Subject: solar surveillance boat for our first pilot sites

Hello,

We are a start-up that keeps watch over fish ponds and small reservoirs for their owners. We need a small unmanned solar surveillance boat that patrols by itself, sends live pictures and its position, and notices obstacles from 3 m. We want two a year, and the first should be with a pilot customer this season.

It works on sheltered fresh water, in rain and spray, with water up to 24 °C. On a full battery and without sun it must run for 6 hours under way, at 12 W in all. A day with five hours of good sun should give back at least one hour under way. We need 0.4 m/s in calm water, and it must turn round in a ditch 1 m wide. It carries a deck load of 0.3 kg. If it is holed, it must stay afloat.

The picture should be taken from at least 180 mm above the water, and the view should sweep at least 160° without turning the boat. Our software runs on a computer board of 85 x 56 mm, with M2.5 holes on 58 x 49 mm. It takes 4 W, 7.5 W at peak, and slows down at 80 °C.

Ready to launch, the boat must fit a transport box 600 mm long, 300 mm wide and 400 mm high inside, and weigh no more than 3.5 kg. Pond keepers will open it at the bank to unplug the battery, and they carry no tools.

Parts and materials should stay near €600 a boat. A one-man sheet-plastics and model workshop will build it. It has no budget for metal moulds, and its laser must not cut plastics that give off chlorine.

Regards

## Design

**What the pond asks for**

Six hours at 12 W is 72 Wh. An hour won back from the sun is 12 Wh, plus what the boat uses asleep. The transport box leaves room for a hull of about 450 mm with a rudder behind it. The worst mechanical load is a hand on the sensor head, which I take as 20 N sideways at its middle. Heights below are measured from the skeg tips. I estimate the waterline at 64 mm, to be confirmed afloat.

**One wide hull, two propellers and a rudder**

| Choice | Taken | Alternatives, and why they lose |
|---|---|---|
| Hull | one hull, 450 x 258 mm | Two floats of 80 mm: the 56 mm wide battery lists one of them or sits high on the bridge |
| Steering | two propellers and a rudder | One propeller and a rudder cannot turn at rest. Two propellers alone need constant trimming, as the motors have no speed feedback |
| Drive | inboard motors, bought model-boat shafts | Sealed underwater thrusters save the shaft seals, but strain the €600 |
| Skin | solid ASA sheet | Foamed PVC gives off chlorine under the laser. Glass fibre needs a mould and days of lay-up |
| Energy | lithium-ion, 86 Wh, 0.44 kg | Lead at 35 Wh/kg needs 2.1 kg for 72 Wh, and the boat would weigh 4.2 kg |
| Lid | magnets | Screws need a tool at the bank |

**A skin from one forming and a few strips**

The bottom has double curvature, so it is vacuum-formed over a plug. It ends in a lip 14 mm high with 3° of draft. The side is one 3 mm strip, bent hot and bonded over that lip, which also locates it. A floor plate is tabbed into both bulkheads, and its pockets place the motor mounts, battery tray, cooling plate and posts.

The bow is a closed compartment. Six foam layers add about 1.1 litres: 2 x 0.24 in the bow, 2 x 0.15 at the sides and 2 x 0.16 in the stern.

**Shafts that come in at the waterline**

The shafts slope at 15°. The inner end of each 140 mm tube lies at 26 + 140·sin 15° = 62 mm, right at the waterline, so a lip seal sits there behind a screwed gland bush. PTFE washers take thrust both ways.

Each motor gives 8 mN·m at 3,000 rpm, or 0.008 x 314 = 2.5 W. An estimated 2 N at 0.5 m/s is 1 W of useful work, so the two drives must reach 20% from shaft to thrust. The peak of 30 mN·m puts about 11 MPa of shear in the 2.4 mm core of the shaft's M3 thread.

**A helm that needs little force**

The blade is 42 x 42 mm, with 11 mm ahead of the pin. That is about a quarter of its chord, so it is nearly balanced going ahead. Astern at 0.5 m/s it sees about 0.2 N at 20 mm, or 4 mN·m. The servo holds 60 mN·m. Its 18 mm horn swings 30° and moves the pushrod 9 mm each way, which turns the rudder 25° to port and 29° to starboard.

**A mast that spares its servo**

Camera and ultrasonic ranger turn together on a 6 x 1 mm aluminium tube. The 20 N acts 88 mm above the upper bush: 1,760 N·mm over 17 mm³ is about 103 MPa, well below the yield of 6061-T6. Hub and bush take this bending. The hub stands on a washer, clear of the spline's end, so the servo gives only torque. A 10 m/s side wind asks about 4 mN·m of its 60. The drag of the mast's O-ring is still to be measured.

**Sun on top, heat out below**

Thirty cells of 34 x 35 mm have 0.036 m², about 6 W at 17%. The panel is also the top of the lid.

A load on the lid would shade cells, which can stop the charging, as all thirty are in series. So the deck load rides on a rack astern of the box, a bent plate of 148 x 50 mm with its top at 117 mm. A load up to 47 mm tall stays below the cells there. A strap round load and plate, beside the pushrod, holds it, and the main switch is reached through the 25 mm gap ahead of the plate. The strap is still to be bought and isn't in the model. In the middle the load doesn't heel the boat, but it sits 0.18 m aft of the waterplane's middle. Against an estimated 0.95 kg·m a radian it trims the boat by 0.3 x 0.18 / 0.95 = 0.057 rad, or about 3°. The stern then sinks 3 + 12 = 15 mm of its 32 mm of freeboard.

The gasket needs 2,300 mm² x 0.018 MPa = 41 N. Six magnet pairs pull 75 N, and the 34 N left over takes about 16 N at the lifting tab.

In 45 °C box air, the bare computer board at 10.5 K/W would reach 45 + 4 x 10.5 = 87 °C. So a milled sink and an aluminium plate lead its heat to the wet bottom, at an estimated 12 K/W. No hole is needed in the hull.

**What the main pieces are made of**

| Pieces | Material | Process and what it asks |
|---|---|---|
| Hull bottom | ASA, 3 mm | vacuum-formed, routed, painted; draft on the lip |
| Hull side, step and box walls, shield, tiller, load rack | ASA | laser, bent hot; curved one way only |
| Decks, floor plate, rim, lid, board tray, rudder | ASA | laser; tabs and pockets locate them; the rudder is then drilled for its pin |
| Bulkheads, duct, cabin, coaming, motor mounts, skegs | ASA | printed; cabin and skegs sealed with paint |
| Pan and head brackets, mast collar, battery tray, posts, servo mount | PETG | printed |
| Mast | aluminium 6061-T6 | sawn, turned, drilled |
| Mast hub and bush; mast base | acetal; ASA | turned |
| Hinge block; heat sink | acetal; aluminium 6061-T6 | milled |
| Rudder angles; cooling plate | aluminium 5052; 1050 | laser and brake |
| Buoyancy, vent plugs, mast gasket | foam | laser |

At two boats a year the dedicated tooling stays at a forming plug, formers for the hot bends and a drilling jig. Motors, shaft sets, couplings, propellers, servos, sensors, charger and panel are bought.

**Leads, building and service**

The head's leads hang in slack loops to a potted grommet. They then run through a 28 mm wide duct into the box with their plugs on, so the bow stays closed. The mast collar clamps the camera ribbon. The pushrod leaves the box through a bellows.

Each drive is lined up on its mount at the bench and slid aft through bulkhead and bottom. Its skeg then slides up the tube and is bonded. Foam, battery tray and cooling plate follow, then decks, box, cabin, head, rudder, load rack and boards, and last the battery and the lid. The gland bush unscrews inside the boat to change a seal. The stern tubes are bonded in for good.

**Check against the brief**

| Target | Verdict |
|---|---|
| Patrols alone, sends pictures and position | to be tested; camera, satellite receiver, radio and the computer's wireless link are aboard |
| Two a year, no metal mould | met: one forming plug and simple formers |
| First boat this season | to be confirmed; served by bought drives |
| Box 600 x 300 x 400 mm | met: 509 mm with the tiller hard over, 261 mm, 339 mm |
| 3.5 kg | met: 2.58 kg estimated |
| 6 h at 12 W | 12 W missed at 0.5 m/s: 86 / 12 = 7.2 h, but 5 W at the two shafts and about 5.4 W for the electronics leave only 1.6 W for the motors' losses, and small brushed motors lose more. So the controller must hold the patrol to 0.4 m/s, where the shafts need 5 x 0.8³ = 2.6 W and 4 W is left for losses; to be tested |
| 1 h back from a day's sun | to be tested; estimate 1.6 h with no shade on the cells. With the sun ahead, the head's own shadow falls on them and can stop the charging, as a load on the lid would. So the controller must keep the stern to the sun while the boat charges, and the energy this takes is to be worked out |
| 0.4 m/s; turn in 1 m | to be tested |
| 0.3 kg on deck | to be tested on the rack astern: the boat sinks about 3 mm over 0.09 m² and trims about 3°, which leaves 32 - 15 = 17 mm of freeboard at the stern and tilts camera and ranger up by as much. A load taller than 47 mm can still shade cells, so the buyer must be asked for its height. Heel with the load at the rack's end is to be tested |
| Afloat when holed | to be tested by flooding, also with the load on the rack, where it weighs on the stern |
| View from 180 mm | about 208 mm unloaded, and more with the load astern, which lifts the bow; to be confirmed afloat |
| 160° sweep | met: 180° |
| Obstacles at 3 m | ranger rated to 4 m; to be tested over water. It looks ahead only when the camera does, so under way the controller must turn the head back to the bow well within the 3 / 0.4 = 7.5 s that the boat takes to reach an obstacle |
| Rain and spray | missed at the head: the shield has no roof and the sensor boards are bare. They need a closed housing with a window for the camera, and a ranger with sealed transducers, again rated to 4 m; weight and wind load are to be worked out. Box and cabin to be tested |
| Computer board 85 x 56 mm, M2.5 holes on 58 x 49 mm | met: its four M2.5 standoffs stand 2 x 29 = 58 mm and 2 x 24.5 = 49 mm apart |
| Computer below 80 °C | to be tested; estimate 77 °C at peak in 24 °C water, a thin margin. If it is lost, the sink's 8 mm arm and the 3 mm cooling plate must both be made thicker, as the arm alone gains only about 1 °C |
| Opened without tools | met: lifting tab, strap and plug |
| No chlorine at the laser | met with ASA, acrylic and aluminium; the foam must be bought free of PVC and neoprene |
| €600 | not costed, and the parts list must be priced before release; served by sheet ASA, bought shaft sets and small servos; the closed head adds to it |

Also open: the panel cannot sustain an unbroken watch, so the boat works in spells. The buyer must say whether 3.5 hours of watching from a day's sun are enough. The lead loops at the mast are unguided and can snag; a guide for them must be drawn with the closed head. There is no bilge pump or leak sensor, and at least the sensor must be added.

The model below still has the open head, which must be redrawn before it is released.

design.py (build123d, millimetres) builds the pieces and their assembly, and ends with product, the parts list, where each made piece names the folder of its shop programs. Its other words: bodies: what moves as one, the first standing still; joins: how the copies of a body hold; joints: a tree, each at 0 in the pose drawn; loops: pins that close a linkage; cables: drawn only; order: each copy with the way it comes from, and how far; show: about six seconds of the product at work; bends: pressed aside as the other moves; yearly: how many are made in a year; spec: the ratings, loads, sizes and flows of such a product; drives: what moves each axis; tools: tool points with their payload; balances: it walks, flies, swims or balances; tolerances: datums, sizes and fits that matter, by piece. Part 1 of 3:

FILE: design.py
"""Autonomous solar surveillance boat. The bow points to -y, port is +x, and the mast stands on the z axis."""

import functools
import math

from build123d import *


SHEET, THIN = 3, 2
BOND = 0.1  # glue line

# Levels above the tips of the skegs
KEEL_Z = 23  # flat of the bottom
SEAM_Z, DECK_Z, FOREDECK_Z, BOX_Z, ROOF_Z = 53, 96, 139, 158, 195
LIP_H, LAP_GAP = 14, 0.2  # the bottom's lip stands inside the side, locates it and is bonded over its whole height
LIP_Z = SEAM_Z + LIP_H

# Plan of the hull: corners (x, y, radius) from the transom along the port side to the stem
TRANSOM_Y, STEP_Y, SHOULDER_X, QUARTER_X = 310, 70, 118, 129
AFT_CORNERS = [(24, TRANSOM_Y, 10), (QUARTER_X, 428, 43), (QUARTER_X, 244, 70), (101, 174, 90), (SHOULDER_X, 104, 150)]
FORE_CORNERS = [(SHOULDER_X, 33, 55), (53, -32, 100)]
STEM = (0, -126, 33)
RISER_Y = 25
RISER_CORNERS = [(88, RISER_Y, 38), (107, STEP_Y, 5)]
BUTT_Y, BUTT_STRAP_W = 222, 14  # the ends of the side meet on the starboard quarter
CHINE_R, BOTTOM_WALL = 6, 2.5  # 3 mm sheet, thinned by forming
KEEL_Y, KEEL_HALF_L, KEEL_HALF_W = 115, 130, 68  # flat of the bottom
FLOOR_Z = KEEL_Z + BOTTOM_WALL
TRIM_T, TRIM_DOWN, TRIM_IN, TRIM_R = 1.5, 5, 4, 2.5

# Rack for the deck load: its top lies 47 mm below the cells, and leaves the pushrod room to be lifted out
RACK_X, RACK_FOOT_X, RACK_TOP_X, RACK_Z = 84, 106, 74, 117
RACK_Y0, RACK_FOOT_Y1, RACK_Y1 = 312, 342, 362  # the feet end short of the trim; ahead of the rack a finger reaches the main switch

# Bulkheads, floor plate, buoyancy and cable duct
FORE_BULKHEAD_Y, AFT_BULKHEAD_Y = 23, 232
FLOOR_EDGE = [(49, AFT_BULKHEAD_Y - BOND, 0), (61, 210, 20), (65, 180, 20), (64, 62, 20), (51, FORE_BULKHEAD_Y + THIN + BOND, 0)]
FLOOR_TAB_X, FLOOR_TAB_W, POCKET_PLAY = 37, 14, 0.2
FOAM_T, FOAM_GAP, FOAM_INNER_X = 20, 0.2, 70
WELL_Y, WELL_W, WELL_L = 3, 28, 16  # the duct keeps this width: the largest plug is 18 x 8
DUCT_Z, DUCT_H = 121, 18

# Electronics box, lid and panel
BOX_X, BOX_Y0, BOX_Y1, BOX_R = 88, 34, 287, 5
BOX_TAB_L, BOX_TABS_Y = 20, (100, 220)
LID_X, LID_Y0, LID_Y1, LID_GAP = 91, 42, 276, 2
LID_Y, LID_Z = (LID_Y0 + LID_Y1) / 2, BOX_Z + LID_GAP
HATCH_W, HATCH_L, HATCH_R = 156, 218, 6
UPSTAND_W, UPSTAND_H, GASKET_W, GASKET_H = 3, 1.5, 3, 3
CLEAT_L, CLEAT_W, CLEAT_T, CLEAT_PLAY, CLEAT_LEAD, CLEAT_LEAD_H = 20, 6, 7.6, 0.3, 2.5, 4
MAGNET_D = 7  # six pairs pull about 75 N against 41 N of the gasket, which leaves 16 N at the tab; their poles alternate, to spare the compass
MAGNETS = [(s * x, LID_Y + y) for x, y in ((40, -105), (74, 0), (40, 105)) for s in (1, -1)]
TAB_Y, TAB_L, TAB_W = 144, 50, 15
PANEL_T, CELL_T = 1.6, 0.3
CELL_PITCH_X, CELL_PITCH_Y, CELL_GAP, CELL_CORNER, CELLS_Y = 35.8, 37, 1.8, 2, 52
CELL_COLUMNS, CELL_ROWS, EDGE_CELL_L = 5, 6, 7.5
BUS_BAR_W, BUS_BAR_T, BUS_BAR_PITCH = 1, 0.1, 18
JUNCTION_X, JUNCTION_Y, JUNCTION_W, JUNCTION_L, JUNCTION_H = 0, 58, 12, 19, 4
LEAD_HOLE_Y, LEAD_HOLE_D, LEAD_D, LEAD_PITCH, LID_CLIP_Y = JUNCTION_Y + 5, 6, 1.3, 2.4, 82
EDGE_CLIP_X, EDGE_CLIP_Y = -62, 102  # past this clip 90 mm of the leads hang free: the lid can stand on its starboard edge, and they cannot reach a coupling
ROLL_L, ROLL_H, ROLL_PROUD, ROLL_WALL, ROLL_PLUG_T = 144, 21, 7, 1.5, 5
ROLL_Z = BOX_Z - ROLL_H / 2
VENTS_X, VENT_D = (-40, -20, 20, 40), 5  # the box breathes through these and the open-cell plugs of the roll
SWITCH_X, SWITCH_Z, SWITCH_HOLE_D = -45, 128, 12.2

# Cabin
CABIN_X, CABIN_FOOT_Y, CABIN_BROW_Y, CABIN_BACK_Y, CABIN_BROW_R = 30, -67, -42, 20, 11
CABIN_CROWN, CABIN_WALL, ROOF_T = 4.5, 2, 3  # ROOF_Z is the flat seat on the crown
CABIN_Z = FOREDECK_Z + TRIM_T
EDGING_T, EDGING_W, EDGING_FOOT = 0.5, 4.5, 8
SILL_H, SILL_X, SILL_Y0, SILL_Y1 = 8, 22, -54, 15
COAMING_H, COAMING_PLAY, COAMING_POST_W, COAMING_POST_L = 12, 0.3, 8, 9
CABIN_SCREW_X, CABIN_SCREW_Z = SILL_X - COAMING_PLAY - COAMING_POST_W / 2, 167  # from astern, above the open box
GROMMET_Z, GROMMET_W, GROMMET_H, SLIT_PITCH = 178, 22, 9, 3  # with the grommet out, the slot passes the ranger's plug
GROMMET_LIP, POTTING_T = 2, 2  # sealant caps the grommet inside the cabin
DRIP_Y, DRIP_Z = 37, 162  # the leads dip toward this corner before they climb to the grommet, and shed their water ahead of the lid
RIBBON_W, RIBBON_T, RANGER_WIRE_D, RANGER_WIRE_PITCH = 16, 0.3, 1, 1.05
GPS_Y, GPS_RIB_W, GPS_RIB_PITCH = -34, 4, 18  # the receiver lies on two ribs, clear of the cabin's floor

# Micro servo, from its shaft and the top of its ears: pocket 23 x 12.5, screws 28 apart, spline 4.8
SERVO_L, SERVO_W, SERVO_MID, SERVO_PITCH, SERVO_EAR_T = 22.5, 12, -5.5, 28, 2.5
SPLINE_D, SPLINE_TOP, SPLINE_L = 4.8, 11.5, 3
SERVO_HOLES = [(0, SERVO_MID + s * SERVO_PITCH / 2) for s in (1, -1)]

# Mast and head
PAN = 13
PAN_SERVO_Z = 186
TONGUE_W, TONGUE_Y, TONGUE_T, PLINTH_D = 15, -25, 2, 33
BASE_D, BASE_H, BASE_Z, BASE_SCREW_X = 36, 20, 199, 12
BASE_FOOT_D, BASE_REBATE, BASE_GASKET_T = 31, 1, 1.5  # the base seats on its foot; a sponge ring round it, outside the screws, is squeezed by a third
BASE_ROOM_D, BASE_ROOM_H, BASE_SKIN, BUSH_SEAT_D = 16.08, 11, 1.5, 8.5  # the room is the lower bearing, for the hub; the seat takes an O-ring 6 x 1.5
BASE_NECK_D, BASE_INSERT_L, FLANGE_T = 6.5, 8, 1
HUB_D, HUB_NECK_D, HUB_H, HUB_WEB, HUB_PIN_H = 16, 9, 14.3, 1.5, 10
SPLINE_ROOM, WASHER_T = 0.5, 1  # the hub stands on a thrust washer, clear of the spline's end, so that the servo gives only torque
CROSS_PIN_D, CROSS_PIN_L = 2, 14
HUB_Z = PAN_SERVO_Z + SPLINE_TOP - SPLINE_L
HUB_NECK_H, HUB_SOCKET_H = BASE_Z + WASHER_T - HUB_Z, SPLINE_L + SPLINE_ROOM
MAST_D, MAST_WALL, MAST_TOP = 6, 1, 334
MAST_LEAD_L, MAST_LEAD_ANGLE, MAST_COUNTERSINK_D = 1.5, 15, 3.2  # the ends lead into the hub and the O-ring, which also passes the cross holes
MAST_BUSH = (MAST_D + 0.1, BUSH_SEAT_D + 0.05, 12, 5.5)  # bore, seat, flange, length
HUB_BORE, HUB_SPLINE_BORE = MAST_D + 0.05, SPLINE_D - 0.1  # the teeth of the spline sink into the hub
MAST_Z = HUB_Z + HUB_SOCKET_H + HUB_WEB
COLLAR_D, COLLAR_H, COLLAR_Z, WIRE_EYE_Y, WIRE_EYE_D = 10, 8, 253, 4.4, 3.2
SHIELD_Z, SHIELD_H, SHIELD_BACK_Y, SHIELD_TIP, SHIELD_CORNER_X, SHIELD_R = 268, 71, 7, (36, -37), 27, 28
HEAD_Z, HEAD_TOP, HEAD_FACE_Y, HEAD_W = 269.5, 337, -12, 9.6
HEAD_RELIEF, HEAD_BOSS_D, HEAD_SLIT = 3, 4.4, 0.6  # the boards stand on bosses, clear of their chips and plugs
HEAD_SCREWS_Z = (275, 329)  # they hold the shield, and clock the head on the mast
PINCH_X, PINCH_EAR_X, PINCH_EAR_T = 7, 10, 2  # a screw on each side of the mast draws the clamp shut
RANGER_Z, RANGER_W, RANGER_H, RANGER_T = 311, 45, 20, 1.6
CAN_D, CAN_L, CAN_PITCH = 16, 12, 26
RANGER_HOLES = [(20.5, 8), (-20.5, -8)]
RANGER_PLUG_W, RANGER_PLUG_T, RANGER_PLUG_DROP = 10.2, 2.6, 25  # four pins at 2.54 in the middle of the lower edge
CAMERA_Z, CAMERA_W, CAMERA_H, CAMERA_T, CAMERA_PITCH = 272.5, 25, 24, 1, 21
RIBBON_Y = HEAD_FACE_Y + 1.3  # the mouth of the camera's socket
JAW_H, JAW_T, JAW_HINGE_X, JAW_TIP_X, JAW_SCREW_X, JAW_BACK_Y = 6, 2.5, 10, -13.5, -11, -3  # the collar's jaw clamps the ribbon under that socket
JAW_PAD_T, JAW_PAD_ROOM, JAW_GAP = 1.5, 1, 0.5  # the ribbon slides in sideways, through the gap at the jaw's tip
JAW_Y = RIBBON_Y - RIBBON_T / 2 - JAW_PAD_ROOM
SENSOR_PLATE_Y = HEAD_FACE_Y - 3.7
SENSOR_PLATE = [(17, 15.5), (27, 5), (27, -9), (11, -27.5)]

# Shaft lines, measured forward from the aft end of the stern tube
SHAFT_X, SHAFT_SLOPE, TUBE_END_Y, TUBE_END_Z = 50, 15, 320, 26
TUBE_D, TUBE_BORE, TUBE_L = 6, 5, 140
GLAND_D, GLAND_L, GLAND_THREAD_D, GLAND_BUSH_L, LIP_SEAL_D, LIP_SEAL_L = 10, 18, 8, 5, 7, 2.5
GLAND_S, LIP_SEAL_S = TUBE_L - GLAND_L, TUBE_L - GLAND_BUSH_L - LIP_SEAL_L
END_PLAY = 0.15
SHAFT_D, SHAFT_L, SHAFT_PLAY, SHAFT_THREAD_L, SHAFT_FLAT = 3, 170, 0.05, 18, 0.3
SHAFT_S = -20
TUBE_BUSH = (SHAFT_D, TUBE_BORE, TUBE_D - 0.1, 6)  # bore, seat, flange, length
PROP_D, PROP_PITCH, PROP_HUB_D, PROP_HUB_L = 35, 30, 8, 10
DRIVE_NUT_S = -FLANGE_T - WASHER_T - END_PLAY - 2.4
PROP_S = DRIVE_NUT_S - PROP_HUB_L
COUPLING_D, COUPLING_L, SPIGOT_D, SPIGOT_L, COUPLING_GAP = 10, 8, 6, 5, 2
SLEEVE_D = 9
COUPLING_S = TUBE_L + FLANGE_T + WASHER_T + END_PLAY
COUPLING_END_S = COUPLING_S + 2 * (COUPLING_L + SPIGOT_L) + COUPLING_GAP
MOTOR_S, MOTOR_D, MOTOR_L, MOTOR_SHAFT_D, MOTOR_BOSS_D, MOTOR_PITCH = 175, 27.7, 38, 2.3, 10, 16
MOTOR_HUB_BORE = MOTOR_SHAFT_D + 0.05
MOUNT_T, MOUNT_W, MOUNT_Y0, MOUNT_Y1, MOUNT_FOOT_W, CRADLE_L = 4, 28, 134, 207, 20, 20
MOUNT_RUN_IN = 10  # the foot slides so far aft in its pocket as the tube passes through the hull
TUBE_HOLE_D, TUBE_COLLAR_D = 11, 20  # the hole in the bulkhead leaves the tube free; a collar on the tube closes it
SKEG_S, SKEG_L, SKEG_D, STRUT_H, SLEEVE_L = 1, 24, 9.5, 17, 44
LOG_Y, LOG_L, LOG_W = 291, 30, 12  # a slot in the bottom that leaves the skeg's sleeve free
SADDLE_Y, SADDLE_L, SADDLE_W, SADDLE_T, SADDLE_GAP = 295, 56, 30, 2.2, 0.25  # the skeg's flange, bonded over the slot

# Rudder
RUDDER_Y, RUDDER_T, STOCK_Y0, STOCK_Y1 = 371, 6, 373, 396
HINGE_Z, HINGE_H, HINGE_T, HINGE_Y0, HINGE_PLAY = 71, 18, 8, 340, 0.3
HINGE_SCREWS_Y, HINGE_BORE = (346, 360), 3.175  # a 1/8 inch reamer
ANGLE_Y1, ANGLE_FOOT_X = 365, 19
TRANSOM_SCREWS = [(s * 14, HINGE_Z + HINGE_H / 2 + z) for z in (4.5, -4.5) for s in (1, -1)]
PIN_D, PIN_L, PIN_Z, PIN_FIT = 3, 30, 65, 0.03
BLADE_Y0, BLADE_Y1, BLADE_Z0, BLADE_Z1 = 360, 402, 2, 44
TILLER_Z, TILLER_W, TILLER_Y0, TILLER_Y1, TILLER_LIP = 102, 80, 372, 400, 20
TENON_Y, TENON_L = 385, 10
ROD_D, ROD_X, ROD_Y1, ROD_Z, ROD_BEND_R, ROD_LEG = 1.5, 20, 377, 106.5, 2.5, 8
ROD_COLLAR_D, ROD_COLLAR_H, ROD_COLLAR_Z = 6, 3, TILLER_Z - 1.7  # its middle
HORN_R, HELM_Y, HELM = 18, 244, 30
HELM_X, HELM_Z = ROD_X - HORN_R, TILLER_Z + 1 - SPLINE_TOP
ROD_HOLE_D, BOOT_L, BOOT_WALL, TIE_W, TIE_T = 13.2, 30, 0.7, 2.5, 1  # the hole passes the rod's hook
SPIGOT_FLANGE_D, NOSE_D, NOSE_L, NOSE_BORE, BEAD_D, BEAD_Z = 18, 11, 6, 8, 12, 4.5  # the boot's spigot; the bore leaves the rod room to swing

# Battery and boards
BATTERY_W, BATTERY_L, BATTERY_H, BATTERY_R = 56, 69, 56, 9  # the trade size of a pack of nine 18650 cells
POCKET_W, POCKET_L, POCKET_H, POCKET_WALL, POCKET_LEAD, CRADLE_T = 57, 71, 16, 2, 1, 6
BATTERY_Y = AFT_BULKHEAD_Y - BOND - POCKET_WALL - POCKET_L / 2
BATTERY_PLUG_Y, BATTERY_PLUG_L, BATTERY_PLUG_W, BATTERY_PLUG_T, POLE_PITCH = 24, 16, 15.6, 8, 7.2  # XT60
THERMISTOR_Y = -22
STRAP_W, STRAP_T, TUNNEL_Z, TUNNEL_H = 20, 1.2, 2.4, 1.8
BATTERY_Z = FLOOR_Z + CRADLE_T
TRAY_Z, TRAY_W, TRAY_L, TRAY_Y, CABLE_SLOT_X, CABLE_SLOT_Y = 100, 154, 80, 87, 13, 102
POSTS, TRAY_NUTS = [(52, 66), (-52, 66)], [(44, 120), (-24, 120)]  # aft the tray lies on the cooling plate
POST_FOOT_D = 16
STANDOFF_H, BOARD_T = 10, 1.6
BOARD_Z = TRAY_Z + SHEET + STANDOFF_H
CARRIER_X, CARRIER_Y, CARRIER_W, CARRIER_L, CARRIER_R = -34, 85, 84, 84, 2
CARRIER_HOLES = [(x, y) for x in (32, -37) for y in (37, -37)]  # the fore pair lies clear of the hatch's rim
COMPUTER_X, COMPUTER_Y = 46, 94  # the middle of its holes, M2.5 on 49 x 58
COMPUTER_HOLES = [(i * 24.5, j * 29) for i in (1, -1) for j in (1, -1)]
HEADER_X, HEADER_PITCH, HEADER_H, CSI_X, CSI_Y = 24.5, 2.54, 8.5, -16.5, -14  # Raspberry Pi 4 B with its USB sockets forward: pin header to port, camera socket to starboard
CARRIER = Location((CARRIER_X, CARRIER_Y, BOARD_Z), (0, 0, -90))  # its USB socket looks aft
STANDOFFS = [(CARRIER_X + y, CARRIER_Y - x) for x, y in CARRIER_HOLES] + [(COMPUTER_X + x, COMPUTER_Y + y) for x, y in COMPUTER_HOLES]
CHARGER_Y, RADIO_Y, WALL_UNIT_Z = 190, 225, 125
PANEL_PLUG_Y, PANEL_PLUG_L, PANEL_PLUG_T = 145, 12, 5.2
FUSE_X, FUSE_Z = -52, 72
CLIP_Y, CLIP_Z, CLIP_BORE, CLIP_EYE = 180, 145, 7, 5  # the eye stands so far off the wall
SOCKETS = {"battery": (-27.5, 36), "starboard motor": (-3, 36), "port motor": (18, 36), "ranger": (37, -25), "pan servo": (37, -10.5), "receiver": (37, 6.5),
           "computer": (-6.5, -36.5), "radio": (8.5, -36.5), "rudder servo": (22, -36.5)}  # on the carrier board
INLET_PITCH = 5.5  # the battery's socket is a Mini-Fit Jr, so that its plug fits neither motor's

# The computer's heat goes by pad, sink and cooling plate through the bottom into the water, about 12 K/W beside the 10.5 K/W of its bare board.
# With the box's air at 45 C and the water at 24 C the processor runs at 57 C, and at 77 C at its peak of 7.5 W; it throttles from 80 C
CHIP_X, CHIP_Y, CHIP_W, CHIP_H = 4.5, 3, 15, 2.4  # on the computer
HEAT_PAD_T, HEAT_PAD_ROOM = 1.5, 1.1
PLATE_W, PLATE_Y0, PLATE_Y1, PLATE_R, PLATE_BED = 66, 36, 156, 7, 0.5  # the bed is elastic, as the bottom grows more than the plate
SHELF_Y0, SHELF_Y1, CLINCH_D, HEAD_ROOM_D = 114, 142, 4.2, 7  # the plate's top flange carries tray and sink, so one face sets the pad's squeeze
SINK_X, SINK_W, SINK_H, SINK_ARM_T, SINK_POST_Y, SINK_POST_L, SINK_SCREW_PITCH = COMPUTER_X + CHIP_X, 20, 29.5, 8, 135, 8, 10
SINK_SCREWS = [(SINK_X + s * SINK_SCREW_PITCH / 2, SINK_POST_Y) for s in (1, -1)]
SINK_STEP = BOARD_Z + BOARD_T + CHIP_H + HEAT_PAD_ROOM - TRAY_Z
SINK_REACH = SINK_POST_Y - COMPUTER_Y - CHIP_Y

UP = (Align.CENTER, Align.CENTER, Align.MIN)
DOWN = (Align.CENTER, Align.CENTER, Align.MAX)


# Outlines: lists of corners (x, y, radius) that run clockwise


def mirrored(corners):
    return [(-x, y, r) for x, y, r in reversed(corners)]


def turn_at(a, b, c):
    """The angle by which the way a, b, c turns to the right."""
    before, after = math.atan2(b[1] - a[1], b[0] - a[0]), math.atan2(c[1] - b[1], c[0] - b[0])
    return (before - after + math.pi) % (2 * math.pi) - math.pi


def inset(corners, by, closed=True):
    """The same outline, moved to the right of its way."""
    out, last = [], len(corners) - 1
    for k, (x, y, r) in enumerate(corners):
        a, c = corners[k - 1], corners[(k + 1) % len(corners)]
        first = k == 0 and not closed
        turn = turn_at(a, (x, y), c) if closed or 0 < k < last else 0
        way = math.atan2(c[1] - y, c[0] - x) if first else math.atan2(y - a[1], x - a[0]) - turn / 2
        reach = by / math.cos(turn / 2)
        out.append((x + reach * math.sin(way), y - reach * math.cos(way), max(r - math.copysign(1, turn) * by, 0) if r else 0))
    return out


def outline(corners):
    """The face inside the corners, each rounded to its radius."""
    ends, edges = [], []
    for k, (x, y, r) in enumerate(corners):
        a, b, c = Vector(corners[k - 1][:2]), Vector(x, y), Vector(corners[(k + 1) % len(corners)][:2])
        reach = r * math.tan(abs(turn_at(tuple(a), (x, y), tuple(c))) / 2)
        ends.append((b + (a - b).normalized() * reach, b + (c - b).normalized() * reach, b - a))
    for k, (start, end, way) in enumerate(ends):
        edges.append(Edge.make_line(ends[k - 1][1], start))
        if corners[k][2]:
            edges.append(Edge.make_tangent_arc(start, way, end))
    face = Face(Wire(edges))
    return face if face.normal_at().Z > 0 else -face


def band(way, thickness):
    """The section of a bent strip whose outer face follows the way."""
    return outline(way + inset(way, thickness, closed=False)[::-1])


def between(y0, y1, x0=-200, x1=200):
    return outline([(x0, y0, 0), (x0, y1, 0), (x1, y1, 0), (x1, y0, 0)])


def across(y):
    """An upright plane across the boat: x to port, y up, its normal toward the bow."""
    return Plane.XZ.offset(-y)


HULL = AFT_CORNERS + FORE_CORNERS + [STEM] + mirrored(AFT_CORNERS + FORE_CORNERS)
BUTT_SLANT = math.atan2(AFT_CORNERS[2][0] - AFT_CORNERS[3][0], AFT_CORNERS[2][1] - AFT_CORNERS[3][1])
BUTT = Location((-QUARTER_X + (AFT_CORNERS[2][1] - BUTT_Y) * math.tan(BUTT_SLANT), BUTT_Y, 0), math.degrees(BUTT_SLANT))  # x inboard, y aft along the side
BUTT_ENDS = [(*tuple((BUTT * Pos(0, s * BOND)).position)[:2], 0) for s in (1, -1)]
HULL_WAY = [BUTT_ENDS[0], *HULL[-3:], *HULL[:-3], BUTT_ENDS[1]]
RISER = mirrored(RISER_CORNERS) + RISER_CORNERS
RISER_WAY = [(-SHOULDER_X + SHEET + BOND, STEP_Y, 0), *RISER, (SHOULDER_X - SHEET - BOND, STEP_Y, 0)]
FOREDECK = [(SHOULDER_X, STEP_Y, 0), *FORE_CORNERS, STEM, *mirrored(FORE_CORNERS), (-SHOULDER_X, STEP_Y, 0), *RISER]
BOX = [(-BOX_X, BOX_Y0, BOX_R), (-BOX_X, BOX_Y1, BOX_R), (BOX_X, BOX_Y1, BOX_R), (BOX_X, BOX_Y0, BOX_R)]
BOX_WAY = [(-BOND / 2, BOX_Y0, 0), *BOX, (BOND / 2, BOX_Y0, 0)]
CABIN_H = ROOF_Z - CABIN_Z
SILL_WINDOW = [(-SILL_X, SILL_Y0, 3), (-SILL_X, SILL_Y1, 0), (SILL_X, SILL_Y1, 0), (SILL_X, SILL_Y0, 3)]
SHIELD_SIDE = [(SHIELD_CORNER_X, SHIELD_BACK_Y, SHIELD_R), (*SHIELD_TIP, 0)]
SHIELD_WAY = mirrored(SHIELD_SIDE) + SHIELD_SIDE
RACK_SIDE = [(RACK_X, RACK_Z - DECK_Z, 2 * SHEET), (RACK_X, SHEET, SHEET), (RACK_FOOT_X, SHEET, 0)]
RACK_WAY = mirrored(RACK_SIDE) + RACK_SIDE
TILLER_WAY = [(TILLER_Y0 - RUDDER_Y, THIN, 0), (TILLER_Y1 - RUDDER_Y, THIN, 2 * THIN), (TILLER_Y1 - RUDDER_Y, THIN - TILLER_LIP, 0)]
PLATE_WAY = [(SHELF_Y0, TRAY_Z, 0), (PLATE_Y1, TRAY_Z, PLATE_R), (PLATE_Y1, FLOOR_Z + PLATE_BED, PLATE_R), (PLATE_Y0, FLOOR_Z + PLATE_BED, 0)]
ANGLE_WAY = [(ANGLE_FOOT_X, 0, 0), (HINGE_T / 2, 0, 2 * THIN), (HINGE_T / 2, ANGLE_Y1 - TRANSOM_Y, 0)]


def shaft_line(side, s=0):
    """The place at s along a shaft line: z forward along the shaft, y up. side: 1 port, -1 starboard, 0 on the centreline."""
    return Location((side * SHAFT_X, TUBE_END_Y, TUBE_END_Z), (90 - SHAFT_SLOPE, 0, 0)) * Pos(0, 0, s)


def shaft_z(y):
    return TUBE_END_Z + (TUBE_END_Y - y) * math.tan(math.radians(SHAFT_SLOPE))


# Hull

CHINE_ANGLES = (3, 19, 35, 51, 67)  # the first is the draft of the lip
BILGE_FULLNESS = 0.4  # 0 is a straight slant from the chine to the flat


@functools.cache
def chine_points(count=200):
    """Points round the rim of the lip, each with its inward normal."""
    wire, inward = outline(inset(HULL, SHEET + LAP_GAP)).outer_wire(), []
    for k in range(count):
        at, way = wire.position_at(k / count), wire.tangent_at(k / count)
        inward.append((at, Vector(-way.Y, way.X)))
    flip = 1 if sum(n.dot(Vector(0, KEEL_Y) - p) for p, n in inward) > 0 else -1
    return [(p, n * flip) for p, n in inward]


def keel_edge(point):
    """Where the ray from the middle of the bottom to that point leaves the flat: fine forward, full aft."""
    ray = point - Vector(0, KEEL_Y)
    power = 4 if ray.Y > 0 else 2.4
    return Vector(0, KEEL_Y) + ray / ((abs(ray.X) / KEEL_HALF_W) ** power + (abs(ray.Y) / KEEL_HALF_L) ** power) ** (1 / power)


def chine_ring(angle, wall=0.0):
    """Points round the hull where the round chine has turned in by that angle."""
    radius, turned_in, first = CHINE_R - wall, math.radians(angle), math.radians(CHINE_ANGLES[0])
    return [p + n * (LIP_H * math.tan(first) + CHINE_R - radius * math.cos(turned_in)) + Vector(0, 0, SEAM_Z - radius * (math.sin(turned_in) - math.sin(first))) for p, n in chine_points()]


def bilge_ring(share, wall=0.0):
    """Points round the hull, that share of the way from the chine to the flat, and a wall inside the skin."""
    def ring_at(t):
        return [p + (keel_edge(Vector(p.X, p.Y)) - Vector(p.X, p.Y)) * t + Vector(0, 0, (KEEL_Z - p.Z) * t * (1 + BILGE_FULLNESS * (1 - t))) for p in chine_ring(CHINE_ANGLES[-1])]

    ring, further = ring_at(share), ring_at(share + 0.01)
    normals = [(ring[(k + 1) % len(ring)] - ring[k - 1]).cross(further[k] - p).normalized() for k, p in enumerate(ring)]
    inside = [p + n * math.copysign(wall, n.Z) for p, n in zip(ring, normals)]
    return inside if share < 1 else [Vector(p.X, p.Y, KEEL_Z + wall) for p in inside]


@functools.cache
def bottom_skin(wall=0.0, more=0.0):
    """The faces of the bottom, less a wall, from the keel up: the flat, the bilge, the round chine, the lip (higher by more), and the plane of its rim."""
    chine = [chine_ring(angle, wall) for angle in CHINE_ANGLES]
    bilge = [chine[-1], *[bilge_ring(share, wall) for share in (0.25, 0.5, 0.75, 1)]]
    lip = [chine[0], [p + n * (wall - more * math.tan(math.radians(CHINE_ANGLES[0]))) + Vector(0, 0, LIP_Z + more) for p, n in chine_points()]]
    lofts = [Solid.make_loft([Wire([Edge.make_spline(ring, periodic=True, parameters=list(range(len(ring) + 1)))]) for ring in rings]) for rings in (bilge, chine, lip)]
    lower, middle, upper = (body.faces().sort_by(Axis.Z) for body in lofts)
    return [*lower[:2], middle[1], *upper[1:]]


@functools.cache
def bottom_body(wall=0.0, more=0.0):
    return Solid(Shell(bottom_skin(wall, more)))


def make_hull_bottom():
    outer, inner = bottom_skin(), bottom_skin(BOTTOM_WALL)
    rim = Face(outer[-1].outer_wire(), [inner[-1].outer_wire()])
    with BuildPart() as bottom:
        add(Solid(Shell([*outer[:-1], rim, *inner[:-1]])))
        with BuildSketch():
            with Locations((SHAFT_X, LOG_Y), (-SHAFT_X, LOG_Y)):
                SlotOverall(LOG_L, LOG_W, rotation=90)
        extrude(amount=SEAM_Z, mode=Mode.SUBTRACT)
    return bottom.part


def make_hull_side():
    with BuildPart() as side:
        extrude(band(HULL_WAY, SHEET), FOREDECK_Z - SHEET - SEAM_Z)
        extrude(Pos(0, 0, DECK_Z - SHEET - SEAM_Z) * between(STEP_Y, 400), 100, mode=Mode.SUBTRACT)
        with Locations(across(TRANSOM_Y)):
            with Locations(*[(x, z - SEAM_Z) for x, z in TRANSOM_SCREWS]):
                Cylinder(1.7, 3 * SHEET, mode=Mode.SUBTRACT)
    return side.part


def make_butt_strap():
    with BuildPart() as strap:
        Box(DECK_Z - SHEET - LIP_Z - 2 * LAP_GAP, BUTT_STRAP_W, THIN, align=UP)
    return strap.part


def make_main_deck():
    with BuildPart() as deck:
        with BuildSketch():
            add(outline(HULL) & between(STEP_Y + BOND, 400))
            add(outline(inset(HULL, SHEET + BOND)) & between(FORE_BULKHEAD_Y, STEP_Y + 1))
            add(outline(inset(BOX, 8)), mode=Mode.SUBTRACT)
            with Locations(*[(s * (BOX_X - SHEET / 2), y) for s in (1, -1) for y in BOX_TABS_Y]):
                Rectangle(SHEET, BOX_TAB_L + 2 * BOND, mode=Mode.SUBTRACT)  # what the tab leaves open lies inside the box
        extrude(amount=SHEET)
    return deck.part


def make_foredeck():
    with BuildPart() as deck:
        with BuildSketch():
            add(outline(FOREDECK))
            with Locations((0, WELL_Y)):
                RectangleRounded(WELL_W, WELL_L, 2, mode=Mode.SUBTRACT)
        extrude(amount=SHEET)
    return deck.part


def duct_hole():
    """The opening for the cable duct in the step wall and the box, drawn in x and z above the deck."""
    with BuildSketch(mode=Mode.PRIVATE) as hole:
        with Locations((0, DUCT_Z - DECK_Z)):
            Rectangle(WELL_W + 2 * (THIN + POCKET_PLAY), DUCT_H + 2 * (THIN + POCKET_PLAY))
    return hole.sketch


def make_step_wall():
    with BuildPart() as wall:
        extrude(band(RISER_WAY, THIN), FOREDECK_Z - SHEET - DECK_Z)
        extrude(across(RISER_Y) * duct_hole(), THIN, mode=Mode.SUBTRACT)
    return wall.part


def duct_section(wall):
    """The way through the cable duct, grown by a wall, drawn in y and z about the middle of its straight part."""
    top, half, mitre = FOREDECK_Z - SHEET - DUCT_Z, DUCT_H / 2 + wall, wall * math.tan(math.radians(22.5))
    front, back, end = WELL_Y - WELL_L / 2 - wall, WELL_Y + WELL_L / 2 + wall, BOX_Y0 + THIN
    knee = top - 2 - mitre
    return outline([(front, top, 0), (back, top, 0), (back + top - half, half, 0), (end, half, 0), (end, -half, 0), (front + knee + half, -half, 0), (front, knee, 0)])


def make_cable_duct():
    """Leads finished plugs from the cabin's floor down and aft into the box, so that the bow stays sealed"""
    with BuildPart() as duct:
        extrude(Plane.YZ * duct_section(THIN), WELL_W / 2 + THIN, both=True)
        extrude(Plane.YZ * duct_section(0), WELL_W / 2, both=True, mode=Mode.SUBTRACT)
    return duct.part


def frame(y):
    """A bulkhead whose fore face is at y: its edge is bevelled to the inside of the hull, and notched for the floor plate's tabs."""
    slab = between(y, y + THIN)
    with BuildPart(mode=Mode.PRIVATE) as plate:
        extrude(slab, DECK_Z)
        add(bottom_body(BOTTOM_WALL + BOND, LAP_GAP), mode=Mode.INTERSECT)
        extrude(Pos(0, 0, LIP_Z + LAP_GAP) * (outline(inset(HULL, SHEET + BOND)) & slab), DECK_Z - SHEET - LIP_Z - LAP_GAP)
        with Locations(*[(s * FLOOR_TAB_X, y, FLOOR_Z) for s in (1, -1)]):
            Box(FLOOR_TAB_W + 2 * BOND, 3 * THIN, THIN + BOND, align=UP, mode=Mode.SUBTRACT)
    return plate.part


def make_fore_bulkhead():
    with BuildPart() as bulkhead:
        add(frame(FORE_BULKHEAD_Y))
    return bulkhead.part


def make_aft_bulkhead():
    with BuildPart() as bulkhead:
        add(frame(AFT_BULKHEAD_Y))
        with Locations(*[across(AFT_BULKHEAD_Y) * Pos(s * SHAFT_X, shaft_z(AFT_BULKHEAD_Y + THIN / 2)) for s in (1, -1)]):
            Hole(TUBE_HOLE_D / 2)
    return bulkhead.part


def mount_foot(run_in=0):
    """The corners of a motor mount's foot, which tapers aft."""
    side = [(TUBE_D, MOUNT_Y1, 3), (MOUNT_FOOT_W / 2, MOUNT_Y0 + 30, 10), (MOUNT_FOOT_W / 2, MOUNT_Y0 - run_in, 3)]
    return side + mirrored(side)


def make_floor_plate():
    """Spaces the bulkheads, and has a pocket for each thing that is bonded to the bottom."""
    with BuildPart() as plate:
        with BuildSketch():
            add(outline(FLOOR_EDGE + mirrored(FLOOR_EDGE)))
            with Locations(*[(s * FLOOR_TAB_X, y) for s in (1, -1) for y in (FORE_BULKHEAD_Y + THIN, AFT_BULKHEAD_Y)]):
                Rectangle(FLOOR_TAB_W, 2 * THIN)
            with Locations((SHAFT_X, 0), (-SHAFT_X, 0)):
                add(outline(inset(mount_foot(MOUNT_RUN_IN), -POCKET_PLAY)), mode=Mode.SUBTRACT)
            with Locations(*POSTS):
                Circle(POST_FOOT_D / 2 + POCKET_PLAY, mode=Mode.SUBTRACT)
            with Locations((0, BATTERY_Y)):
                Rectangle(POCKET_W + 2 * (POCKET_WALL + POCKET_PLAY), POCKET_L + 2 * (POCKET_WALL + POCKET_PLAY), mode=Mode.SUBTRACT)
            add(between(PLATE_Y0 - POCKET_PLAY, PLATE_Y1 - 2.4, -PLATE_W / 2 - POCKET_PLAY, PLATE_W / 2 + POCKET_PLAY), mode=Mode.SUBTRACT)
        extrude(amount=THIN)
    return plate.part


def make_bow_foam():
    with BuildPart() as foam:
        extrude(outline(inset(HULL, SHEET + FOAM_GAP)) & between(-200, FORE_BULKHEAD_Y - BOND), FOAM_T)
    return foam.part


def make_side_foam():
    with BuildPart() as foam:
        extrude(outline(inset(HULL, SHEET + FOAM_GAP)) & between(FORE_BULKHEAD_Y + THIN + BOND, BUTT_Y - BUTT_STRAP_W / 2 - 1, FOAM_INNER_X), FOAM_T)
    return foam.part


def make_stern_foam():
    with BuildPart() as foam:
        extrude(outline(inset(HULL, SHEET + FOAM_GAP)) & between(AFT_BULKHEAD_Y + THIN + BOND, 400, SHAFT_X + TUBE_D), FOAM_T)
    return foam.part


def make_aft_trim():
    with BuildPart() as trim:
        extrude(Pos(0, 0, -TRIM_DOWN) * outline(inset(HULL, -TRIM_T)), TRIM_DOWN + TRIM_T)
        fillet(trim.edges().group_by(Axis.Z)[-1], TRIM_R)
        extrude(outline(HULL), -TRIM_DOWN, mode=Mode.SUBTRACT)
        extrude(outline(inset(HULL, TRIM_IN)), TRIM_T, mode=Mode.SUBTRACT)
        extrude(between(-200, STEP_Y + BOND), 20, both=True, mode=Mode.SUBTRACT)
    return trim.part


def make_fore_trim():
    with BuildPart() as trim:
        extrude(Pos(0, 0, -TRIM_DOWN) * outline([(x, y, r or TRIM_R + 0.5) for x, y, r in inset(FOREDECK, -TRIM_T)]), TRIM_DOWN + TRIM_T)
        fillet(trim.edges().group_by(Axis.Z)[-1], TRIM_R)
        extrude(outline(FOREDECK), -TRIM_DOWN, mode=Mode.SUBTRACT)
        extrude(outline(inset(FOREDECK, 1.5)) & outline(inset(HULL, TRIM_IN)), TRIM_T, mode=Mode.SUBTRACT)
    return trim.part


def make_transom_block():
    with BuildPart() as block:
        Box(2 * ANGLE_FOOT_X + 1, HINGE_H + 2, 10, align=DOWN)
        chamfer(block.edges().filter_by(Axis.Z), 1)
        with Locations(*[(x, z - HINGE_Z - HINGE_H / 2) for x, z in TRANSOM_SCREWS]):
            Hole(2, 8)  # M3 inserts
    return block.part


def make_load_rack():
    """Carries the deck load astern of the box, where it doesn't shade the cells; aft of its feet only the flat top goes on, over the tiller."""
    beside = [(RACK_TOP_X, RACK_FOOT_Y1, SHEET), (RACK_TOP_X, 400, 0), (200, 400, 0), (200, RACK_FOOT_Y1, 0)]
    with BuildPart() as rack:
        extrude(across(RACK_Y1) * band(RACK_WAY, SHEET), RACK_Y1 - RACK_Y0)
        for corners in (beside, mirrored(beside)):
            extrude(outline(corners), RACK_Z, mode=Mode.SUBTRACT)
    return rack.part


# Box, lid and panel


def make_box_wall():
    with BuildPart() as wall:
        extrude(band(BOX_WAY, THIN), BOX_Z - SHEET - DECK_Z)
        with Locations(*[(s * (BOX_X - THIN / 2), y) for s in (1, -1) for y in BOX_TABS_Y]):
            Box(THIN, BOX_TAB_L, SHEET, align=DOWN)
        with BuildSketch(across(BOX_Y1)):
            with Locations((ROD_X, ROD_Z - DECK_Z)):
                Circle(ROD_HOLE_D / 2)
            with Locations((SWITCH_X, SWITCH_Z - DECK_Z)):
                Circle(SWITCH_HOLE_D / 2)
        extrude(amount=THIN, mode=Mode.SUBTRACT)
        with BuildSketch(across(BOX_Y0)):
            with Locations(*[(x, ROLL_Z - DECK_Z) for x in VENTS_X]):
                Circle(VENT_D / 2)
            add(duct_hole())
        extrude(amount=-THIN, mode=Mode.SUBTRACT)
    return wall.part


def make_box_rim():
    with BuildPart() as rim:
        with BuildSketch():
            add(outline(BOX))
            with Locations((0, LID_Y)):
                RectangleRounded(HATCH_W, HATCH_L, HATCH_R, mode=Mode.SUBTRACT)
            with Locations(*MAGNETS):
                Circle(MAGNET_D / 2 + 3.5)
                Circle(MAGNET_D / 2 + BOND / 2, mode=Mode.SUBTRACT)
        extrude(amount=SHEET)
    return rim.part


def hatch_ring(start, width, height):
    """A ring round the hatch that begins so far outside its edge."""
    with BuildPart() as part:
        with BuildSketch():
            for out, mode in ((start + width, Mode.ADD), (start, Mode.SUBTRACT)):
                RectangleRounded(HATCH_W + 2 * out, HATCH_L + 2 * out, HATCH_R + out, mode=mode)
        extrude(amount=height)
    return part.part


def make_hatch_upstand():
    """Keeps water on the rim out of the hatch, and is the edge that the gasket is laid against."""
    return hatch_ring(0, UPSTAND_W, UPSTAND_H)


def make_lid_gasket():
    """Closed-cell EPDM sponge, 18 kPa when a third is pressed out of it: about 41 N."""
    return hatch_ring(UPSTAND_W, GASKET_W, GASKET_H)


def make_lid():
    with BuildPart() as lid:
        with BuildSketch():
            RectangleRounded(2 * LID_X, LID_Y1 - LID_Y0, 1.5)
            with Locations(*[(x, y - LID_Y) for x, y in MAGNETS]):
                Circle(MAGNET_D / 2 + BOND / 2, mode=Mode.SUBTRACT)
            with Locations((JUNCTION_X, LEAD_HOLE_Y - LID_Y)):
                Circle(LEAD_HOLE_D / 2, mode=Mode.SUBTRACT)
        extrude(amount=SHEET)
    return lid.part


def cleat_plan(lead=0.0):
    return outline([(lead, lead, HATCH_R - lead), (lead, CLEAT_L, 1), (CLEAT_W, CLEAT_L, 1), (CLEAT_W, CLEAT_W, 3), (CLEAT_L, CLEAT_W, 1), (CLEAT_L, lead, 1)])


def make_lid_cleat():
    """Its tapered foot leads the lid home."""
    with BuildPart() as cleat:
        loft([cleat_plan(CLEAT_LEAD), Pos(0, 0, CLEAT_LEAD_H) * cleat_plan()], ruled=True)
        extrude(Pos(0, 0, CLEAT_LEAD_H) * cleat_plan(), CLEAT_T - CLEAT_LEAD_H)
    return cleat.part


def make_lead_seal():
    """Potting that seals the panel's leads in the lid"""
    with BuildPart() as seal:
        Cylinder(LEAD_HOLE_D / 2, SHEET, align=UP)
        Cylinder(LEAD_HOLE_D / 2 + 1.5, 1.5, align=DOWN)
        with GridLocations(LEAD_PITCH, 1, 2, 1):
            Hole(LEAD_D / 2)
    return seal.part


def make_lid_tab():
    with BuildPart() as tab:
        with BuildSketch():
            RectangleRounded(TAB_W, TAB_L, 2)
        extrude(amount=LID_GAP)
    return tab.part


def make_solar_panel():
    with BuildPart() as panel:
        with BuildSketch():
            RectangleRounded(2 * LID_X, LID_Y1 - LID_Y0, 1.5)
            with Locations((JUNCTION_X, LEAD_HOLE_Y - LID_Y)):
                Circle(LEAD_HOLE_D / 2, mode=Mode.SUBTRACT)
        extrude(amount=PANEL_T)
    return panel.part


def make_solar_cells():
    with BuildPart() as cells:
        with BuildSketch():
            with Locations((0, CELLS_Y + CELL_ROWS * CELL_PITCH_Y / 2 - LID_Y)):
                with GridLocations(CELL_PITCH_X, CELL_PITCH_Y, CELL_COLUMNS, CELL_ROWS):
                    Rectangle(CELL_PITCH_X - CELL_GAP, CELL_PITCH_Y - CELL_GAP)
            with Locations((0, CELLS_Y - (CELL_GAP + EDGE_CELL_L) / 2 - LID_Y)):
                with GridLocations(CELL_PITCH_X, 1, CELL_COLUMNS, 1):
                    Rectangle(CELL_PITCH_X - CELL_GAP, EDGE_CELL_L)
            with Locations((0, CELLS_Y + (CELL_ROWS - 1) * CELL_PITCH_Y / 2 - LID_Y)):
                with GridLocations(CELL_PITCH_X, CELL_PITCH_Y, CELL_COLUMNS - 1, CELL_ROWS):
                    RegularPolygon(CELL_CORNER + CELL_GAP, 4, mode=Mode.SUBTRACT)
            with Locations((JUNCTION_X, JUNCTION_Y - LID_Y)):
                Rectangle(JUNCTION_W, JUNCTION_L, mode=Mode.SUBTRACT)
        extrude(amount=CELL_T)
    return cells.part


def make_bus_bars():
    """Two tinned ribbons run across each row of cells."""
    with BuildPart() as bars:
        with Locations((0, CELLS_Y + CELL_ROWS * CELL_PITCH_Y / 2 - LID_Y)):
            with GridLocations(1, CELL_PITCH_Y, 1, CELL_ROWS), GridLocations(1, BUS_BAR_PITCH, 1, 2):
                Box(CELL_COLUMNS * CELL_PITCH_X - CELL_GAP, BUS_BAR_W, BUS_BAR_T, align=UP)
        with Locations((JUNCTION_X, JUNCTION_Y - LID_Y)):
            Box(JUNCTION_W, JUNCTION_L, JUNCTION_H, mode=Mode.SUBTRACT)
    return bars.part


def make_junction_box():
    with BuildPart() as box:
        Box(JUNCTION_W, JUNCTION_L, JUNCTION_H, align=UP)
        fillet(box.edges().filter_by(Axis.Z) + box.edges().group_by(Axis.Z)[-1], 1.5)
    return box.part


def roll_section(wall=0.0):
    """A segment of a circle that stands on the x axis."""
    radius = (ROLL_H**2 / 4 + ROLL_PROUD**2) / (2 * ROLL_PROUD)
    with BuildSketch(mode=Mode.PRIVATE) as segment:
        with Locations((0, ROLL_PROUD - radius)):
            Circle(radius - wall)
        add(between(0, ROLL_H), mode=Mode.INTERSECT)
    return segment.sketch


def make_roll():
    with BuildPart() as roll:
        extrude(roll_section() - roll_section(ROLL_WALL), ROLL_L / 2, both=True)
    return roll.part


def make_roll_plug():
    with BuildPart() as plug:
        extrude(roll_section(ROLL_WALL), ROLL_PLUG_T)
    return plug.part


# Cabin


def cabin_profile(drop=0.0, grow=0.0):
    """The cabin's side, drawn in y and z, with its roof so far below the crown."""
    top = CABIN_H + 1 - drop
    corners = inset([(CABIN_FOOT_Y, 0, 0), (CABIN_BROW_Y, top, CABIN_BROW_R), (CABIN_BACK_Y, top, 0), (CABIN_BACK_Y, 0, 0)], -grow)
    foot = CABIN_FOOT_Y - grow * math.hypot(top, CABIN_BROW_Y - CABIN_FOOT_Y) / top
    return outline([(foot, 0, 0), corners[1], (CABIN_BACK_Y, corners[2][1], 0), (CABIN_BACK_Y, 0, 0)])


@functools.cache
def cabin_body(grow=0.0):
    """The cabin as a solid with a crowned roof, grown on its sides, front and roof."""
    return Solid.make_loft([(Plane.YZ.offset(k * (CABIN_X + grow)) * cabin_profile(abs(k) * CABIN_CROWN, grow)).outer_wire() for k in (-1, 0, 1)])


def make_cabin():
    with BuildPart() as cabin:
        add(cabin_body())
        extrude(Plane.YZ * (cabin_profile(CABIN_CROWN, -CABIN_WALL) & between(SILL_H, 100, -100, CABIN_BACK_Y - CABIN_WALL)), CABIN_X - CABIN_WALL, both=True, mode=Mode.SUBTRACT)
        extrude(outline(SILL_WINDOW), SILL_H, mode=Mode.SUBTRACT)
        extrude(Pos(0, 0, SILL_H) * between(CABIN_BROW_Y + 8, CABIN_BACK_Y - CABIN_WALL, -BASE_D / 2, BASE_D / 2), CABIN_H - ROOF_T - SILL_H, mode=Mode.SUBTRACT)
        extrude(Pos(0, 0, CABIN_H) * plinth_plan(0.3), 5, mode=Mode.SUBTRACT)
        with BuildSketch(Plane.XY.offset(CABIN_H)):
            with Locations((0, SERVO_MID)):
                Rectangle(SERVO_W + 1.2, SERVO_PITCH + 7.2)
            with Locations((BASE_SCREW_X, 0), (-BASE_SCREW_X, 0)):
                Circle(1.7)
        extrude(amount=-ROOF_T, mode=Mode.SUBTRACT)
        with BuildSketch(across(CABIN_BACK_Y)):
            with Locations((0, GROMMET_Z - CABIN_Z)):
                SlotOverall(GROMMET_W, GROMMET_H)
        extrude(amount=CABIN_WALL, mode=Mode.SUBTRACT)
        with Locations(*[(s * CABIN_SCREW_X, SILL_Y1) for s in (1, -1)]):
            Box(COAMING_POST_W, CABIN_BACK_Y - SILL_Y1, CABIN_SCREW_Z - CABIN_Z + 5, align=(Align.CENTER, Align.MIN, Align.MIN))  # pads that bear on the coaming's posts
        with Locations(*[across(CABIN_BACK_Y) * Pos(s * CABIN_SCREW_X, CABIN_SCREW_Z - CABIN_Z) for s in (1, -1)]):
            Hole(1.7, CABIN_BACK_Y - SILL_Y1)
    return cabin.part

def make_cabin_coaming():
    """A flange that lifts the cabin over the trim, a rim that keeps deck water out, an upstand round the cable well, and two braced posts for the cabin's screws."""
    half, front, back = CABIN_X - 0.5, CABIN_FOOT_Y + 3, CABIN_BACK_Y - 0.5
    rim = [(x, y + COAMING_PLAY * (y > 0), r) for x, y, r in inset(SILL_WINDOW, COAMING_PLAY)]
    screw, post_y = CABIN_SCREW_Z - FOREDECK_Z, SILL_Y1 - COAMING_POST_L
    brace = outline([(post_y - 30, COAMING_H, 0), (post_y, screw + 5, 0), (post_y, COAMING_H, 0)])
    with BuildPart() as coaming:
        extrude(outline([(-half, front, 8), (-half, back, 1), (half, back, 1), (half, front, 8)]), TRIM_T)
        extrude(outline(rim), COAMING_H)
        extrude(outline(inset(rim, THIN)), COAMING_H, mode=Mode.SUBTRACT)
        with BuildSketch():
            with Locations((0, WELL_Y)):
                Rectangle(2 * SILL_X - THIN, WELL_L + 2 * THIN + BOND)
                RectangleRounded(WELL_W, WELL_L, 2, mode=Mode.SUBTRACT)
            with Locations((0, GPS_Y)), GridLocations(1, GPS_RIB_PITCH, 1, 2):
                Rectangle(2 * SILL_X - THIN, GPS_RIB_W)
        extrude(amount=COAMING_H)
        for s in (1, -1):
            extrude(Plane.YZ.offset(s * (SILL_X - COAMING_PLAY - THIN / 2)) * brace, THIN / 2, both=True)
            with Locations((s * CABIN_SCREW_X, SILL_Y1)):
                Box(COAMING_POST_W, COAMING_POST_L, screw + 5, align=(Align.CENTER, Align.MAX, Align.MIN))
            with Locations(across(SILL_Y1) * Pos(s * CABIN_SCREW_X, screw)):
                Hole(2, 8)  # M3 insert
    return coaming.part


def make_cabin_edging():
    with BuildPart() as edging:
        add(cabin_body(EDGING_T))
        extrude(Plane.YZ * between(EDGING_FOOT, 100), CABIN_X - EDGING_W, both=True, mode=Mode.SUBTRACT)
        extrude(Plane.YZ * cabin_profile(CABIN_CROWN, -EDGING_W), 2 * CABIN_X, both=True, mode=Mode.SUBTRACT)
        add(cabin_body(), mode=Mode.SUBTRACT)
    return edging.part


def make_grommet():
    with BuildPart() as grommet:
        with BuildSketch(Plane.XY.offset(-GROMMET_LIP)):
            SlotOverall(GROMMET_W + 2 * GROMMET_LIP, GROMMET_H + 2 * GROMMET_LIP)
        extrude(amount=THIN + 2 * GROMMET_LIP)
        fillet(grommet.edges().group_by(Axis.Z)[-1] + grommet.edges().group_by(Axis.Z)[0], 1)
        with BuildSketch():
            Rectangle(40, 40)
            SlotOverall(GROMMET_W, GROMMET_H, mode=Mode.SUBTRACT)
        extrude(amount=THIN, mode=Mode.SUBTRACT)
        with BuildSketch():
            with Locations((0, -SLIT_PITCH / 2)):
                Rectangle(RIBBON_W, RIBBON_T)  # the rubber closes on the leads
            with Locations((0, SLIT_PITCH / 2)):
                SlotOverall(4 * RANGER_WIRE_PITCH, RANGER_WIRE_D)
            with Locations((0, SLIT_PITCH / 2)):
                Rectangle(0.1, GROMMET_H, align=(Align.CENTER, Align.MAX))  # split, to go round finished leads
        extrude(amount=10, both=True, mode=Mode.SUBTRACT)
    return grommet.part


def make_grommet_seal():
    """Potting over the grommet's inner lip and its split; it bonds to the cabin's wall and to each lead, so that the pan doesn't work them"""
    height = GROMMET_LIP + POTTING_T
    with BuildPart() as seal:
        with BuildSketch():
            SlotOverall(GROMMET_W + 2 * height, GROMMET_H + 2 * height)
        extrude(amount=height)
        chamfer(seal.edges().group_by(Axis.Z)[-1], POTTING_T / 2)
        with BuildSketch():
            SlotOverall(GROMMET_W + 2 * GROMMET_LIP, GROMMET_H + 2 * GROMMET_LIP)
        extrude(amount=GROMMET_LIP, mode=Mode.SUBTRACT)
        with BuildSketch():
            with Locations((0, -SLIT_PITCH / 2)):
                Rectangle(RIBBON_W, RIBBON_T)
            with Locations((0, SLIT_PITCH / 2)), GridLocations(RANGER_WIRE_PITCH, 1, 4, 1):
                Circle(RANGER_WIRE_D / 2)
        extrude(amount=height, mode=Mode.SUBTRACT)
    return seal.part


# Mast and head


def revolved(profile):
    """A solid of revolution about z from corners (radius, z)."""
    with BuildPart(mode=Mode.PRIVATE) as part:
        with BuildSketch(Plane.XZ):
            Polygon(*profile, align=None)
        revolve(axis=Axis.Z)
    return part.part


def plinth_plan(grow=0.0):
    """The plan of the pan bracket: a disc under the mast base, and a tongue over the servo."""
    with BuildSketch(mode=Mode.PRIVATE) as plan:
        Circle(PLINTH_D / 2 + grow)
        add(outline(inset([(-TONGUE_W / 2, TONGUE_Y, 1.5), (-TONGUE_W / 2, 0, 0), (TONGUE_W / 2, 0, 0), (TONGUE_W / 2, TONGUE_Y, 1.5)], -grow)))
    return plan.sketch


def make_pan_bracket():
    drop, height = ROOF_Z - PAN_SERVO_Z, BASE_Z - ROOF_Z
    with BuildPart() as bracket:
        add(revolved([(0, 0), (PLINTH_D / 2, 0), (PLINTH_D / 2, TONGUE_T), (BASE_D / 2, height - 0.6), (BASE_D / 2, height), (0, height)]))  # flared, to carry the base's gasket
        extrude(plinth_plan(), TONGUE_T)
        with Locations(*[(0, y + math.copysign(0.5, y)) for _, y in SERVO_HOLES]):
            Box(SERVO_W + 0.6, 5.6, drop, align=DOWN)
        Hole(HUB_NECK_D / 2 + 0.5)
        with Locations((BASE_SCREW_X, 0), (-BASE_SCREW_X, 0)):
            Hole(1.7)
        with Locations(*[(x, y, -drop) for x, y in SERVO_HOLES]):
            Cylinder(0.8, 8.5, align=UP, mode=Mode.SUBTRACT)
    return bracket.part


def make_mast_base():
    room, seat, neck, top = BASE_ROOM_D / 2, BUSH_SEAT_D / 2, BASE_NECK_D / 2, BASE_H - BASE_SKIN
    with BuildPart() as base:
        add(revolved([(room + 0.5, 0), (BASE_FOOT_D / 2, 0), (BASE_FOOT_D / 2, BASE_REBATE), (BASE_D / 2, BASE_REBATE), (BASE_D / 2, BASE_H - 0.5), (BASE_D / 2 - 0.5, BASE_H),
                      (neck, BASE_H), (neck, top), (seat, top), (seat, BASE_ROOM_H + 0.5), (seat + 0.5, BASE_ROOM_H), (room, BASE_ROOM_H), (room, 0.5)]))
        with Locations((BASE_SCREW_X, 0), (-BASE_SCREW_X, 0)):
            Cylinder(2, BASE_INSERT_L, align=UP, mode=Mode.SUBTRACT)  # M3 inserts
    return base.part


def make_base_gasket():
    """Closed-cell EPDM sponge"""
    with BuildPart() as gasket:
        Cylinder(BASE_D / 2, BASE_GASKET_T, align=UP)
        Hole(BASE_FOOT_D / 2)
    return gasket.part


def bush_profile(bore, seat, flange, length):
    """A flanged bush: the flange below z = 0, a lead-in on the seat and in the bore."""
    r, s, f = bore / 2, seat / 2, flange / 2
    return [(r + 0.2, -FLANGE_T), (f, -FLANGE_T), (f, 0), (s, 0), (s, length - 0.5), (s - 0.25, length), (r, length), (r, 0.2 - FLANGE_T)]


def make_mast_bush():
    with BuildPart() as bush:
        add(revolved(bush_profile(*MAST_BUSH)))
    return bush.part


def make_mast_hub():
    spline, bore, floor = HUB_SPLINE_BORE / 2, HUB_BORE / 2, HUB_SOCKET_H + HUB_WEB
    with BuildPart() as hub:
        add(revolved([(spline + 0.3, 0), (HUB_NECK_D / 2, 0), (HUB_NECK_D / 2, HUB_NECK_H), (HUB_D / 2, HUB_NECK_H), (HUB_D / 2, HUB_H - 0.5), (HUB_D / 2 - 0.5, HUB_H), (bore + 0.4, HUB_H), (bore, HUB_H - 0.4),
                      (bore, floor), (0, floor), (0, HUB_SOCKET_H), (spline, HUB_SOCKET_H), (spline, 0.3)]))
        with Locations(Plane.YZ * Pos(0, HUB_PIN_H)):
            Hole((CROSS_PIN_D - PIN_FIT) / 2)
    return hub.part


def make_mast():
    r, bore, length, taper = MAST_D / 2, MAST_D / 2 - MAST_WALL, MAST_TOP - MAST_Z, MAST_LEAD_L * math.tan(math.radians(MAST_LEAD_ANGLE))
    with BuildPart() as mast:
        add(revolved([(bore, 0), (r - taper, 0), (r, MAST_LEAD_L), (r, length - MAST_LEAD_L), (r - taper, length), (bore, length)]))
        with Locations(*[Rot(0, 0, turn) * Location(Plane.XZ) * Pos(0, z - MAST_Z, r) for z in HEAD_SCREWS_Z for turn in (0, 180)]):
            CounterSinkHole(1.2, MAST_COUNTERSINK_D / 2, r, 90)
        with Locations(Plane.YZ * Pos(0, HUB_Z + HUB_PIN_H - MAST_Z)):
            Hole((CROSS_PIN_D - PIN_FIT) / 2)
    return mast.part


def make_mast_collar():
    """Takes the pull of the head's leads: the wires lie in its eye, and a screw draws its jaw shut on the ribbon."""
    front, anvil, half = JAW_Y - JAW_T, RIBBON_Y + RIBBON_T / 2, RIBBON_W / 2 + 0.3
    with BuildPart() as collar:
        with BuildSketch():
            SlotOverall(COLLAR_D + 4, COLLAR_D, rotation=90)
        extrude(amount=COLLAR_H)
        chamfer(collar.edges().group_by(Axis.Z)[-1], 0.5)
        extrude(outline([(JAW_TIP_X, front, 1), (JAW_TIP_X, JAW_BACK_Y, 3), (COLLAR_D / 2 - 1, JAW_BACK_Y, 0), (JAW_HINGE_X, anvil + 1, 2), (JAW_HINGE_X, front, 2.5)]), JAW_H)
        with BuildSketch():
            Circle(MAST_D / 2 + BOND / 2)
            with Locations((0, WIRE_EYE_Y)):
                Circle(WIRE_EYE_D / 2)  # way for the wires
                Rectangle(1.2, COLLAR_D, align=(Align.CENTER, Align.MIN))  # they are laid in from astern
            add(between(JAW_Y, anvil, -half, half))
            add(between(anvil - JAW_GAP, anvil, JAW_TIP_X - 1, 0))
        extrude(amount=COLLAR_H, mode=Mode.SUBTRACT)
        with Locations(across(front) * Pos(JAW_SCREW_X, JAW_H / 2)):
            Hole(1.15, anvil - front)
            Hole(0.8, 9.6)
    return collar.part


def make_ribbon_pad():
    """Firm sponge, squeezed by a third: it grips the ribbon with about 10 N"""
    with BuildPart() as pad:
        Box(RIBBON_W, JAW_PAD_T, JAW_H, align=(Align.CENTER, Align.MAX, Align.MIN))
    return pad.part


def mast_seat():
    """The seat on the mast in both halves of the head's clamp, relieved so that it bears on its flanks."""
    with BuildSketch(mode=Mode.PRIVATE) as seat:
        Circle(MAST_D / 2)
        Rectangle(2.6, MAST_D + 0.6)
    return seat.sketch
